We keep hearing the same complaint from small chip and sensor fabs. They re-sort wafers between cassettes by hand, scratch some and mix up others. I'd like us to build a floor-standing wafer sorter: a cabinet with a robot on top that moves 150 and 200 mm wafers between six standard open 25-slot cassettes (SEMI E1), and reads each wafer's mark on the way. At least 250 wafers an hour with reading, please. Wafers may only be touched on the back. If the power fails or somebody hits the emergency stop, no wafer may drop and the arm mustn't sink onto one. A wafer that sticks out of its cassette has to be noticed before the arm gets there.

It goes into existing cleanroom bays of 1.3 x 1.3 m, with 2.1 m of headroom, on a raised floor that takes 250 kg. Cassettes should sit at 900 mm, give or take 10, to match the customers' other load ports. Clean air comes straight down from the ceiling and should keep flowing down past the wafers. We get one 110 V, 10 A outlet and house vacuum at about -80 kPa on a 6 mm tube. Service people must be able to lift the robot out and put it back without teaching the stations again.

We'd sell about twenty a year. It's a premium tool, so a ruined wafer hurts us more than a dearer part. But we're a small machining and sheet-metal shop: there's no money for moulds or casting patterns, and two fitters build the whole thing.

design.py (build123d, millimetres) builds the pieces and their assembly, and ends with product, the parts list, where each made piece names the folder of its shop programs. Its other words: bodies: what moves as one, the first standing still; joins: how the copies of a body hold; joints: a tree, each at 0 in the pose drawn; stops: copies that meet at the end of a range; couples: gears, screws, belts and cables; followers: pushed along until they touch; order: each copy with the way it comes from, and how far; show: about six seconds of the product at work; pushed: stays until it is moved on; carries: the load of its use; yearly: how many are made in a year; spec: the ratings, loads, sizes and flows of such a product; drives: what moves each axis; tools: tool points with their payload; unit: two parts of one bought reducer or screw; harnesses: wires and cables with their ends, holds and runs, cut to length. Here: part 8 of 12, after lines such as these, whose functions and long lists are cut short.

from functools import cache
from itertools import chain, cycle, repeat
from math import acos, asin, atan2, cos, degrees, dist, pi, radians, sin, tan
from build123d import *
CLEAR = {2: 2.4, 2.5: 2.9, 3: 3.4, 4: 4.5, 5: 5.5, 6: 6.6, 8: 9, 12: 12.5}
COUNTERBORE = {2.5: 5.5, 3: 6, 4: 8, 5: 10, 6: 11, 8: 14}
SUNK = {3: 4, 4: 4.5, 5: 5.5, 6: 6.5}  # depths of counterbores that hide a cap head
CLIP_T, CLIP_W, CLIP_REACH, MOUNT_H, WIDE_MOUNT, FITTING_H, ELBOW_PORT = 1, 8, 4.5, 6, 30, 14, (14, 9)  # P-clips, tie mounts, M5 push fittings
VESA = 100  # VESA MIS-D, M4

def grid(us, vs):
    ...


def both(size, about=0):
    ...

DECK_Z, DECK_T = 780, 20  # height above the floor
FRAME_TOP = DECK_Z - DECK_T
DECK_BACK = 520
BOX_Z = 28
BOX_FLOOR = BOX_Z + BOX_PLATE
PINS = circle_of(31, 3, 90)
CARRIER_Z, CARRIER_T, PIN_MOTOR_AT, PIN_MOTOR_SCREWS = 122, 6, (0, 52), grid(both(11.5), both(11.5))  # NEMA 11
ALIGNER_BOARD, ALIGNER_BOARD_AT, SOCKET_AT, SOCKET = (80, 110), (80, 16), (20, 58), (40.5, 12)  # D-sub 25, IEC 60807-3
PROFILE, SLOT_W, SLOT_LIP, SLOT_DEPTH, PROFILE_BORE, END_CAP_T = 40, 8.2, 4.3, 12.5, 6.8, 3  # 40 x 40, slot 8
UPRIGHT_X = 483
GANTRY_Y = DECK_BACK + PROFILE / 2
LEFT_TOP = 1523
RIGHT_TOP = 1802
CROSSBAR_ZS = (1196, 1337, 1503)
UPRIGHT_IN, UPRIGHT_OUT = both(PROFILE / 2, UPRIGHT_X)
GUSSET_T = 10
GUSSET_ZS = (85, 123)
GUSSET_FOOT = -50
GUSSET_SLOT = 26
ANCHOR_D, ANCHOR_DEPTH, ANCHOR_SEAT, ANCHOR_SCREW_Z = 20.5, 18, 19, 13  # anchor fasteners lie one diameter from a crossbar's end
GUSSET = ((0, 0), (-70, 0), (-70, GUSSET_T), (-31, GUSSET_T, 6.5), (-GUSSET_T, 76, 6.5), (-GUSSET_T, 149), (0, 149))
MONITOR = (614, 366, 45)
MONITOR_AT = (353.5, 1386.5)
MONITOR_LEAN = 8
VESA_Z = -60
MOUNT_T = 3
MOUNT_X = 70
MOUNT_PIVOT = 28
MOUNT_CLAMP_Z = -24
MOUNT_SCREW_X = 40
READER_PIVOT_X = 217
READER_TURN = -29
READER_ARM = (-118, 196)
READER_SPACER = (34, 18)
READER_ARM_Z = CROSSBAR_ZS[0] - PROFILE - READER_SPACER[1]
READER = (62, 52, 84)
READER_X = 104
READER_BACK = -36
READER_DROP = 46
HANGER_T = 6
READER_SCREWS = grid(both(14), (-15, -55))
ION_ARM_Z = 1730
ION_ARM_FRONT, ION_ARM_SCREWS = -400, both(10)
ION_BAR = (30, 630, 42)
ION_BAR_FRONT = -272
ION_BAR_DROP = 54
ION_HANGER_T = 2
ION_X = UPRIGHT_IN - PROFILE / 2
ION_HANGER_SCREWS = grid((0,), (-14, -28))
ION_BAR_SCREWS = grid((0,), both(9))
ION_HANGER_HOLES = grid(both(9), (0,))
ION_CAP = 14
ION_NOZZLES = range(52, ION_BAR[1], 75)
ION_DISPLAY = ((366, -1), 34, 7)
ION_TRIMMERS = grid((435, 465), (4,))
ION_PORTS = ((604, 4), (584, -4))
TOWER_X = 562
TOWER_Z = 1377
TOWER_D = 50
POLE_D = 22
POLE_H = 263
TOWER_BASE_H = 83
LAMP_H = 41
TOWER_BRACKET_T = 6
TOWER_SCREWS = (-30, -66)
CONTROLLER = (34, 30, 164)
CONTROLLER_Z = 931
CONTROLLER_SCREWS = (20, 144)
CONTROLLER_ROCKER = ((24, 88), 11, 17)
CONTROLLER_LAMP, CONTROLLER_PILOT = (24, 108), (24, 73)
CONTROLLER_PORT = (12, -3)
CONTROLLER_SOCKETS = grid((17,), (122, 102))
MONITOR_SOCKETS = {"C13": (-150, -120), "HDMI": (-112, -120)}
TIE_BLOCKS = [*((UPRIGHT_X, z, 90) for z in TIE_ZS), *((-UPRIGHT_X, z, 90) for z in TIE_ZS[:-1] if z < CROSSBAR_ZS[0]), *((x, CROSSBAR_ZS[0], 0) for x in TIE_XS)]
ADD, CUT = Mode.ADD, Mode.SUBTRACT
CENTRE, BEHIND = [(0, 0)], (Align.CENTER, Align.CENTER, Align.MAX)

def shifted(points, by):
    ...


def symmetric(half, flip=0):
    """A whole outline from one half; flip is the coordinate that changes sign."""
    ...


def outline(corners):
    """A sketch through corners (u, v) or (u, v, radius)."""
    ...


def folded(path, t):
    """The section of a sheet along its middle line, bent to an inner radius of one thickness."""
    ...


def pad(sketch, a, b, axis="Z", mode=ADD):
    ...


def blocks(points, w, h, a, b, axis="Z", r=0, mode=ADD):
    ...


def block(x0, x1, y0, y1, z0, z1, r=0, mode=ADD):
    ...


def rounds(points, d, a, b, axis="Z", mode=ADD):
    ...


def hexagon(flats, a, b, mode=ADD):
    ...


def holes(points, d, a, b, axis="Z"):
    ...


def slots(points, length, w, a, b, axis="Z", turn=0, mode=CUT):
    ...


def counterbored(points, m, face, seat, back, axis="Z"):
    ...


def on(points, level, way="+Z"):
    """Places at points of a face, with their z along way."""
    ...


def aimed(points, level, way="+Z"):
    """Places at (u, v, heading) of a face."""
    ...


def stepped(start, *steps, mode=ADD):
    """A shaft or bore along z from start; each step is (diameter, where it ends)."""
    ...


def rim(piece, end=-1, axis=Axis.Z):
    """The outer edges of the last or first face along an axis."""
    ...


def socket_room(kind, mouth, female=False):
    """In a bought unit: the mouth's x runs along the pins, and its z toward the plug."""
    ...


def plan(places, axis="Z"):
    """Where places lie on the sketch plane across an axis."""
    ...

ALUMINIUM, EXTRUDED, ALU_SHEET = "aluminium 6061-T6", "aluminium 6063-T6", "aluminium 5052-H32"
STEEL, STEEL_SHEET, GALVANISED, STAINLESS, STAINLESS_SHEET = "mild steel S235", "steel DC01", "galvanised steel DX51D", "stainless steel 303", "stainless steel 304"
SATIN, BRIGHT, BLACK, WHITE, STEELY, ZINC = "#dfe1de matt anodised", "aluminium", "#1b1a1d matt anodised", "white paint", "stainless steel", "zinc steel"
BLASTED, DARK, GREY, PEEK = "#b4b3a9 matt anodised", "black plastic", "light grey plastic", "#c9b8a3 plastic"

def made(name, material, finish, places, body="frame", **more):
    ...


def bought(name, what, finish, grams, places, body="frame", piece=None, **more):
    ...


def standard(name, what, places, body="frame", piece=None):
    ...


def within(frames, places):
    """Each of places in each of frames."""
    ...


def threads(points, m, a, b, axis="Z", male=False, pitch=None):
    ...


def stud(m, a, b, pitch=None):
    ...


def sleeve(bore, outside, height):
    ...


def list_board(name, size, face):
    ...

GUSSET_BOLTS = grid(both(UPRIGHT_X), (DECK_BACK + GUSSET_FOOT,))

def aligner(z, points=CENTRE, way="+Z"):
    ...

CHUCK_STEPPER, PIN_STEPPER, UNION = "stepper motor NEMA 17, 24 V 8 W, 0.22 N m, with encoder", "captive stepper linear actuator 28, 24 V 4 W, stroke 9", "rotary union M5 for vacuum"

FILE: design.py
standard("Lift pin screw", "ISO4762 M2.5x12", aligner(CARRIER_Z, PINS, "-Z"), "pins")
bought("Pin actuator", PIN_STEPPER, "black paint", 130, aligner(BOX_FLOOR, [PIN_MOTOR_AT]), threads=threads(PIN_MOTOR_SCREWS, 2.5, 0, 6))
bought("Pin actuator rod", PIN_STEPPER, STEELY, 10, aligner(BOX_FLOOR, [PIN_MOTOR_AT]), "pins", threads=stud(3, CARRIER_Z - BOX_FLOOR, CARRIER_Z + CARRIER_T - BOX_FLOOR))
standard("Pin actuator screw", "ISO4762 M2.5x10", aligner(BOX_Z + SUNK[3], shifted(PIN_MOTOR_SCREWS, PIN_MOTOR_AT), "-Z"))
list_board("Aligner board", ALIGNER_BOARD, aligner(BOX_FLOOR, [ALIGNER_BOARD_AT])[0])


# ================================================================ gantry
HALF, CORE = PROFILE / 2, PROFILE / 2 - SLOT_DEPTH


def slotted_bar(a, b, axis="Z"):
    lip = HALF - SLOT_LIP
    slot = outline(symmetric([(HALF, SLOT_W / 2), (lip, SLOT_W / 2), (lip, 10), (lip - 3, 10), (CORE, 4.8)], flip=1))
    with BuildSketch() as section:
        RectangleRounded(PROFILE, PROFILE, 3)
        Circle(PROFILE_BORE / 2, mode=CUT)
        with PolarLocations(0, 4):
            add(slot, mode=CUT)
        with GridLocations(30, 30, 2, 2):
            RectangleRounded(5.5, 5.5, 1, mode=CUT)
    pad(section.sketch, a, b, axis)


def upright(top):
    """z = 0 is the deck's underside."""
    slotted_bar(0, top - FRAME_TOP)
    counterbored([(0, DECK_T / 2)], 8, HALF, CORE, -HALF, "Y")


def make_left_upright():
    with BuildPart() as piece:
        upright(LEFT_TOP)
    return piece.part


def make_right_upright():
    with BuildPart() as piece:
        upright(RIGHT_TOP)
        counterbored([(0, ION_ARM_Z + z - FRAME_TOP) for z in ION_ARM_SCREWS], 8, HALF, CORE, -HALF, "X")
    return piece.part


ANCHOR_BORES = grid(both(UPRIGHT_IN - ANCHOR_D), (0,))


def make_crossbar():
    """The anchors' bores break into the slots at both sides."""
    with BuildPart() as piece:
        slotted_bar(*both(UPRIGHT_IN), "X")
        holes(ANCHOR_BORES, ANCHOR_D, HALF - ANCHOR_DEPTH, HALF)
    return piece.part


def make_anchor():
    """x = 0 is the crossbar's end; the screw lies in the top slot and draws it against the upright."""
    with BuildPart() as piece:
        rounds([(ANCHOR_D, 0)], ANCHOR_D, HALF - ANCHOR_DEPTH, HALF)
        block(ANCHOR_SEAT, 2 * ANCHOR_D, *both(HALF), ANCHOR_SCREW_Z - COUNTERBORE[8] / 2, HALF, mode=CUT)
        holes([(0, ANCHOR_SCREW_Z)], CLEAR[8], 0, ANCHOR_SEAT, "X")
    return piece.part


def make_reader_arm():
    with BuildPart() as piece:
        slotted_bar(*READER_ARM, "X")
        counterbored(CENTRE, 8, -HALF, -CORE, HALF)
    return piece.part


def make_end_cap():
    with BuildPart() as piece:
        blocks(CENTRE, PROFILE, PROFILE, 0, END_CAP_T, r=3)
        chamfer(rim(piece), 1)
        rounds(CENTRE, PROFILE_BORE + 0.05, -8, 0)  # the peg is ribbed
    return piece.part


def make_tie_block():
    """A tie saddle whose foot snaps into the slot."""
    side = SLOT_W / 2 - 0.1
    with BuildPart() as piece:
        blocks(CENTRE, 15, WIDE_MOUNT, 0, MOUNT_H, r=2)
        blocks(CENTRE, 5, WIDE_MOUNT, 3, MOUNT_H - 1.5, mode=CUT)
        pad(outline(symmetric([(side, 0), (side, -SLOT_LIP), (side + 0.8, -SLOT_LIP), (side + 0.8, -5), (side - 0.3, -8), (side - 1.2, -8), (side - 1.2, -0.8)])), -6, 6, "X")
    return piece.part


def make_slot_nut(m=8):
    """z = 0 is the profile's face; the slot runs along x, and the thread lies near one end."""
    with BuildPart() as piece:
        pad(outline(symmetric([(3.9, -1), (3.9, -SLOT_LIP), (8, -SLOT_LIP), (8, -7.5), (5, -10.5)])), -13.5, 6.5, "X")
        holes(CENTRE, m, -11, 0)
    return piece.part


def list_slot_nuts(name, places, m=8):
    bought(name, f"T-slot nut M{m}, slot 8", ZINC, 10, places, piece=f"Slot nut M{m}", threads=threads(CENTRE, m, -1, -10.5))


def make_gusset():
    with BuildPart() as piece:
        pad(outline(GUSSET), *both(HALF), "X")
        holes(grid((0,), GUSSET_ZS), CLEAR[8], -GUSSET_T, 0, "Y")
        slots([(0, GUSSET_FOOT)], GUSSET_SLOT, CLEAR[8], 0, GUSSET_T, turn=90)
    return piece.part


SCREEN = Pos(0, *MONITOR_AT) * Rot(MONITOR_LEAN, 0, 0)
VESA_FACE, VESA_SCREWS = SCREEN * Pos(0, MONITOR[2], VESA_Z), grid(both(VESA / 2), both(VESA / 2))
TILT_AXIS = (VESA_FACE * Pos(0, MOUNT_PIVOT)).position
PICTURE, PICTURE_AT = (MONITOR[0] - 16, MONITOR[1] - 29), [(0, 6.5)]


def monitor_socket(kind):
    return kind, on([MONITOR_SOCKETS[kind]], MONITOR[2], "+Y")[0]


def make_monitor():
    w, h, depth = MONITOR
    with BuildPart() as piece:
        blocks([(0, VESA_Z)], 420, 220, 12, depth, "Y", 30)
        chamfer(rim(piece, axis=Axis.Y), 22)
        blocks(CENTRE, w, h, 0, 12, "Y", 4)
        blocks(PICTURE_AT, *PICTURE, 0, 1.5, "Y", mode=CUT)
        holes(shifted(VESA_SCREWS, (0, VESA_Z)), 4, depth - 10, depth, "Y")
        for kind in MONITOR_SOCKETS:
            socket_room(*monitor_socket(kind))
    return piece.part


def make_monitor_screen():
    with BuildPart() as piece:
        blocks(PICTURE_AT, *PICTURE, 0.5, 1.5, "Y")
    return piece.part


def make_monitor_plate():
    side, mid, end = MOUNT_X - MOUNT_T / 2, MOUNT_T / 2, MOUNT_PIVOT + 14
    with BuildPart() as piece:
        pad(folded([(-side, end), (-side, mid), (side, mid), (side, end)], MOUNT_T), *both(VESA / 2 + 10))
        holes(VESA_SCREWS, CLEAR[4], 0, MOUNT_T, "Y")
        holes([(MOUNT_PIVOT, 0)], CLEAR[6], *both(MOUNT_X), "X")
        slots([(MOUNT_PIVOT, MOUNT_CLAMP_Z)], 12, CLEAR[6], *both(MOUNT_X), "X")  # sets the lean
    return piece.part


TILT_BOLTS = [tuple((VESA_FACE * Pos(0, MOUNT_PIVOT, z)).position)[1:] for z in (0, MOUNT_CLAMP_Z)]


def make_monitor_bracket():
    side, mid, end = MOUNT_X - 1.5 * MOUNT_T, -MOUNT_T / 2, round(TILT_AXIS.Y) - 12 - DECK_BACK
    with BuildPart() as piece:
        pad(folded([(-side, end), (-side, mid), (side, mid), (side, end)], MOUNT_T), -36, 20)
        holes(grid(both(MOUNT_SCREW_X), (0,)), CLEAR[8], -MOUNT_T, 0, "Y")
        holes(shifted(TILT_BOLTS, (-DECK_BACK, -CROSSBAR_ZS[1])), CLEAR[6], *both(MOUNT_X), "X")
    return piece.part


def make_reader_spacer():
    return sleeve(CLEAR[8], *READER_SPACER)


def make_reader_hanger():
    """z = 0 is the arm's underside."""
    t, drop = HANGER_T, READER_DROP - HALF
    with BuildPart() as piece:
        pad(outline([(14, 0), (READER_BACK, 0, 3), (READER_BACK, -drop - 65), (READER_BACK + t, -drop - 65), (READER_BACK + t, -t, 8.5), (14, -t)]), -22, 22, "X")
        holes(CENTRE, CLEAR[8], -t, 0)
        holes(shifted(READER_SCREWS, (0, -drop)), CLEAR[4], READER_BACK, READER_BACK + t, "Y")
    return piece.part


READER_PLUGS = [(-2, -36), (16, -22)]


def make_reader():
    """The origin is the middle of its upper back edge; it looks down."""
    w, depth, h = READER
    with BuildPart() as piece:
        block(*both(w / 2), -depth, 0, -h, 0)
        chamfer(piece.edges().filter_by(Axis.Z), 4)
        blocks(grid(both(w / 2 - 12), (-depth,)), 1.5, 1.5, -h, 0, mode=CUT)
        blocks([(0, -depth / 2)], w - 16, depth - 16, -h, 2 - h, r=3, mode=CUT)
        blocks(grid(both(w / 2), (-10, 10 - depth)), 1.5, 1.5, -h, 0, mode=CUT)
        rounds(grid(both(w / 2 - 6), (-6, 6 - depth)), 5, 0, 2)  # the lid's screws
        holes(READER_SCREWS, 4, -8, 0, "Y")
        holes(READER_PLUGS, 12, -8, 0)
    return piece.part


def round_plug():
    with BuildPart() as piece:
        stepped(-7, (12, 0), (16, 12), (14, 16), (16, 30), (11, 38))
    return piece.part


def make_reader_plug():
    return round_plug()


ION_ENDS = (ION_BAR_FRONT, ION_BAR_FRONT + ION_BAR[1])
ION_HANGERS = [Pos(ION_X, y, ION_ARM_Z - HALF) * Rot(0, 0, turn) for y, turn in zip(ION_ENDS, (0, 180))]
ION_MOUTHS = on(ION_PORTS, 1 - ION_BAR[0] / 2, "-X")


def make_ioniser_arm():
    """A closed section with a thick back for the screws and two lips on its open side."""
    with BuildPart() as piece:
        pad(outline(symmetric([(HALF, HALF, 1), (-HALF, HALF, 1), (-HALF, HALF - 3, 1), (7 - HALF, HALF - 3, 2)], flip=1)), ION_ARM_FRONT - GANTRY_Y, HALF, "Y")
        blocks(CENTRE, 20, 32, ION_ARM_FRONT - GANTRY_Y, HALF, "Y", 2, CUT)
        holes(grid((0,), ION_ARM_SCREWS), 8, 0, HALF, "X")
        holes(shifted(plan(within(ION_HANGERS, on(ION_HANGER_SCREWS, 0))), (-ION_X, -GANTRY_Y)), 4, -HALF, 0)
    return piece.part


def make_ioniser_hanger():
    t, drop = ION_HANGER_T, ION_BAR_DROP - HALF
    with BuildPart() as piece:
        pad(folded([(-36, -t / 2), (-t / 2, -t / 2), (-t / 2, -drop - ION_BAR[2] / 2)], t), -17, 17, "X")
        holes(ION_HANGER_SCREWS, CLEAR[4], -t, 0)
        holes(shifted(ION_BAR_SCREWS + ION_HANGER_HOLES, (0, -drop)), CLEAR[5], -t, 0, "Y")
    return piece.part


def make_ioniser_bar():
    w, length, h = ION_BAR
    at, *window = ION_DISPLAY
    with BuildPart() as piece:
        pad(outline(symmetric([(w / 2, h / 2, 2), (w / 2, -h / 2, 5)])), 0, length, "Y")
        blocks(grid(both(w / 2), (1,)), 2, 24, ION_CAP, length - ION_CAP, "Y", mode=CUT)  # sunk bands between the end caps
        rounds(grid((0,), ION_NOZZLES), 17, -h / 2 - 6, -h / 2)
        holes(grid((0,), ION_NOZZLES), 11, -h / 2 - 6, -h / 2 - 1)
        rounds(grid((0,), ION_NOZZLES), 1.5, -h / 2 - 4, -h / 2)  # emitter pins
        blocks([at], *window, -w / 2, 3 - w / 2, "X", mode=CUT)
        for mouth in ION_MOUTHS:
            socket_room("RJ45", mouth)
        holes(ION_TRIMMERS, 7, -w / 2, 3 - w / 2, "X")
        holes(ION_BAR_SCREWS, 5, 0, 10, "Y")
        holes(ION_BAR_SCREWS, 5, length - 10, length, "Y")
    return piece.part


def make_ioniser_window():
    at, *window = ION_DISPLAY
    with BuildPart() as piece:
        blocks([at], *window, 0.5 - ION_BAR[0] / 2, 3 - ION_BAR[0] / 2, "X")
    return piece.part


CONTROLLER_MOUTHS = on(CONTROLLER_SOCKETS, CONTROLLER[1] / 2, "+Y")


def make_ioniser_controller():
    w, depth, h = CONTROLLER
    with BuildPart() as piece:
        block(0, w, *both(depth / 2), 0, h, r=2)
        rounds([CONTROLLER_LAMP], 8, -depth / 2 - 1.5, 0, "Y")
        rounds([CONTROLLER_PILOT], 3, -depth / 2 - 1, 0, "Y")
        blocks([(12, -depth / 2)], 0.8, 1.2, 0, h, mode=CUT)  # the cover's seam
        holes(grid((0,), CONTROLLER_SCREWS), CLEAR[4], 0, w, "X")
        holes([CONTROLLER_PORT], 12, h - 8, h)
        holes([CONTROLLER_PORT], 10, 0, 9)
        for mouth in CONTROLLER_MOUTHS:
            socket_room("RJ45", mouth)
    return piece.part


def make_controller_rocker():
    (x, z), w, h = CONTROLLER_ROCKER
    face = -CONTROLLER[1] / 2
    with BuildPart() as piece:
        blocks([(x, z)], w, h, face - 1.5, face, "Y", 1)
        pad(outline([(face, z - h / 2 + 2), (face - 4, z + h / 2 - 3), (face, z + h / 2 - 2)]), *both(w / 2 - 1.5, x), "X")
    return piece.part


def make_controller_plug():
    return round_plug()


def make_purge_fitting():
    with BuildPart() as piece:
        stepped(-8, (10, 0), (13, 32), (8, 44), (5, 50))
        hexagon(15, 0, 20)
    return piece.part


def make_tower_bracket():
    t, reach = TOWER_BRACKET_T, TOWER_X - UPRIGHT_OUT
    with BuildPart() as piece:
        pad(folded([(t / 2, TOWER_SCREWS[1] - 14), (t / 2, -t / 2), (reach + 20, -t / 2)], t), *both(HALF), "Y")
        holes([(reach, 0)], POLE_D + 1, -t, 0)
        holes(grid((0,), TOWER_SCREWS), CLEAR[8], 0, t, "X")
    return piece.part


def make_tower_pole():
    with BuildPart() as piece:
        stepped(-20, (POLE_D, 16), (POLE_D - 0.4, POLE_H), (TOWER_D, POLE_H + TOWER_BASE_H))
        holes(CENTRE, POLE_D - 5, -20, POLE_H)
    return piece.part


def make_tower_lamp():
    with BuildPart() as piece:
        stepped(0, (TOWER_D, LAMP_H - 1), (TOWER_D - 2, LAMP_H))
    return piece.part


def make_tower_cap():
    with BuildPart() as piece:
        rounds(CENTRE, TOWER_D, 0, 32)
        fillet(rim(piece), 4)
    return piece.part


def make_tower_nut():
    with BuildPart() as piece:
        hexagon(28, 0, 11)
        holes(CENTRE, POLE_D, 0, 11)
    return piece.part


UPRIGHT_SLOT = Rot(0, 0, 90)
ANCHORS = [Pos(x, GANTRY_Y, z) * Rot(0, 0, 180 * (x > 0)) for z, x in grid(CROSSBAR_ZS, both(UPRIGHT_IN))]
READER_SWING = Pos(READER_PIVOT_X, GANTRY_Y, READER_ARM_Z) * Rot(0, 0, READER_TURN)
HANGER, CAMERA = READER_SWING * Pos(READER_X, 0, -HALF), READER_SWING * Pos(READER_X, READER_BACK, -READER_DROP)
TOWER, ION_BOX = Pos(TOWER_X, GANTRY_Y, TOWER_Z), Pos(UPRIGHT_OUT, GANTRY_Y, CONTROLLER_Z)
GUSSET_SCREWS = grid(both(UPRIGHT_X), [DECK_Z + z for z in GUSSET_ZS])
MOUNT_SCREWS = grid(both(MOUNT_SCREW_X), CROSSBAR_ZS[1:2])
TOWER_BOLTS, CONTROLLER_BOLTS = [(GANTRY_Y, TOWER_Z + z) for z in TOWER_SCREWS], [(GANTRY_Y, CONTROLLER_Z + z) for z in CONTROLLER_SCREWS]
SIGNAL_TOWER, DISPLAY = "signal tower 50, three lamps and buzzer, on a pole, 24 V 4 W", "monitor 27 inch, 110 V 25 W, VESA 100"
IONISER, ION_SUPPLY = "ioniser bar 630, eight emitters, 24 V 6 W", "ioniser controller 24 V 3 W"

made("Left upright", EXTRUDED, SATIN, Pos(-UPRIGHT_X, GANTRY_Y, FRAME_TOP))
made("Right upright", EXTRUDED, SATIN, Pos(UPRIGHT_X, GANTRY_Y, FRAME_TOP))
made("Crossbar", EXTRUDED, SATIN, [Pos(0, GANTRY_Y, z) for z in CROSSBAR_ZS])
bought("Anchor", "anchor fastener 20.5 for slot 8", ZINC, 18, ANCHORS)
standard("Anchor screw", "ISO4762 M8x30", within(ANCHORS, on([(0, ANCHOR_SCREW_Z)], ANCHOR_SEAT, "+X")))
list_slot_nuts("Anchor slot nut", within(ANCHORS, aimed([(0, ANCHOR_SCREW_Z, 90)], 0, "+X")))
standard("Upright screw", "ISO4762 M8x45", on(grid(both(UPRIGHT_X), (DECK_Z - DECK_T / 2,)), GANTRY_Y + CORE, "+Y"))
bought("End cap", "profile end cap 40 x 40", DARK, 5, [Pos(-UPRIGHT_X, GANTRY_Y, LEFT_TOP), Pos(UPRIGHT_X, GANTRY_Y, RIGHT_TOP),
       *within(READER_SWING, on(CENTRE, READER_ARM[0], "-X") + on(CENTRE, READER_ARM[1], "+X"))], material="PA6")
bought("Tie block", "cable tie block for slot 8", DARK, 2, aimed(TIE_BLOCKS, GANTRY_Y + HALF, "+Y"), material="PA6")
made("Gusset", ALUMINIUM, SATIN, on(grid(both(UPRIGHT_X), (DECK_BACK,)), DECK_Z))
standard("Gusset screw", "ISO7380 M8x20", on(GUSSET_SCREWS, DECK_BACK - GUSSET_T, "-Y"))
list_slot_nuts("Gusset slot nut", within(on(GUSSET_SCREWS, DECK_BACK, "-Y"), UPRIGHT_SLOT))
standard("Gusset foot screw", "ISO4762 M8x25", on(GUSSET_BOLTS, DECK_Z + GUSSET_T))
bought("Monitor", DISPLAY, DARK, 3400, SCREEN, threads=threads(shifted(VESA_SCREWS, (0, VESA_Z)), 4, MONITOR[2], MONITOR[2] - 10, "Y"))
bought("Monitor screen", DISPLAY, "#23406e plastic", 400, SCREEN)
made("Monitor plate", STEEL_SHEET, "black paint", VESA_FACE)
standard("Monitor screw", "ISO7380 M4x10", within(VESA_FACE, on(VESA_SCREWS, MOUNT_T, "+Y")))
made("Monitor bracket", STEEL_SHEET, "black paint", Pos(0, DECK_BACK, CROSSBAR_ZS[1]))
standard("Monitor tilt screw", "ISO4762 M6x12", on(TILT_BOLTS, -MOUNT_X, "-X") + on(TILT_BOLTS, MOUNT_X, "+X"))
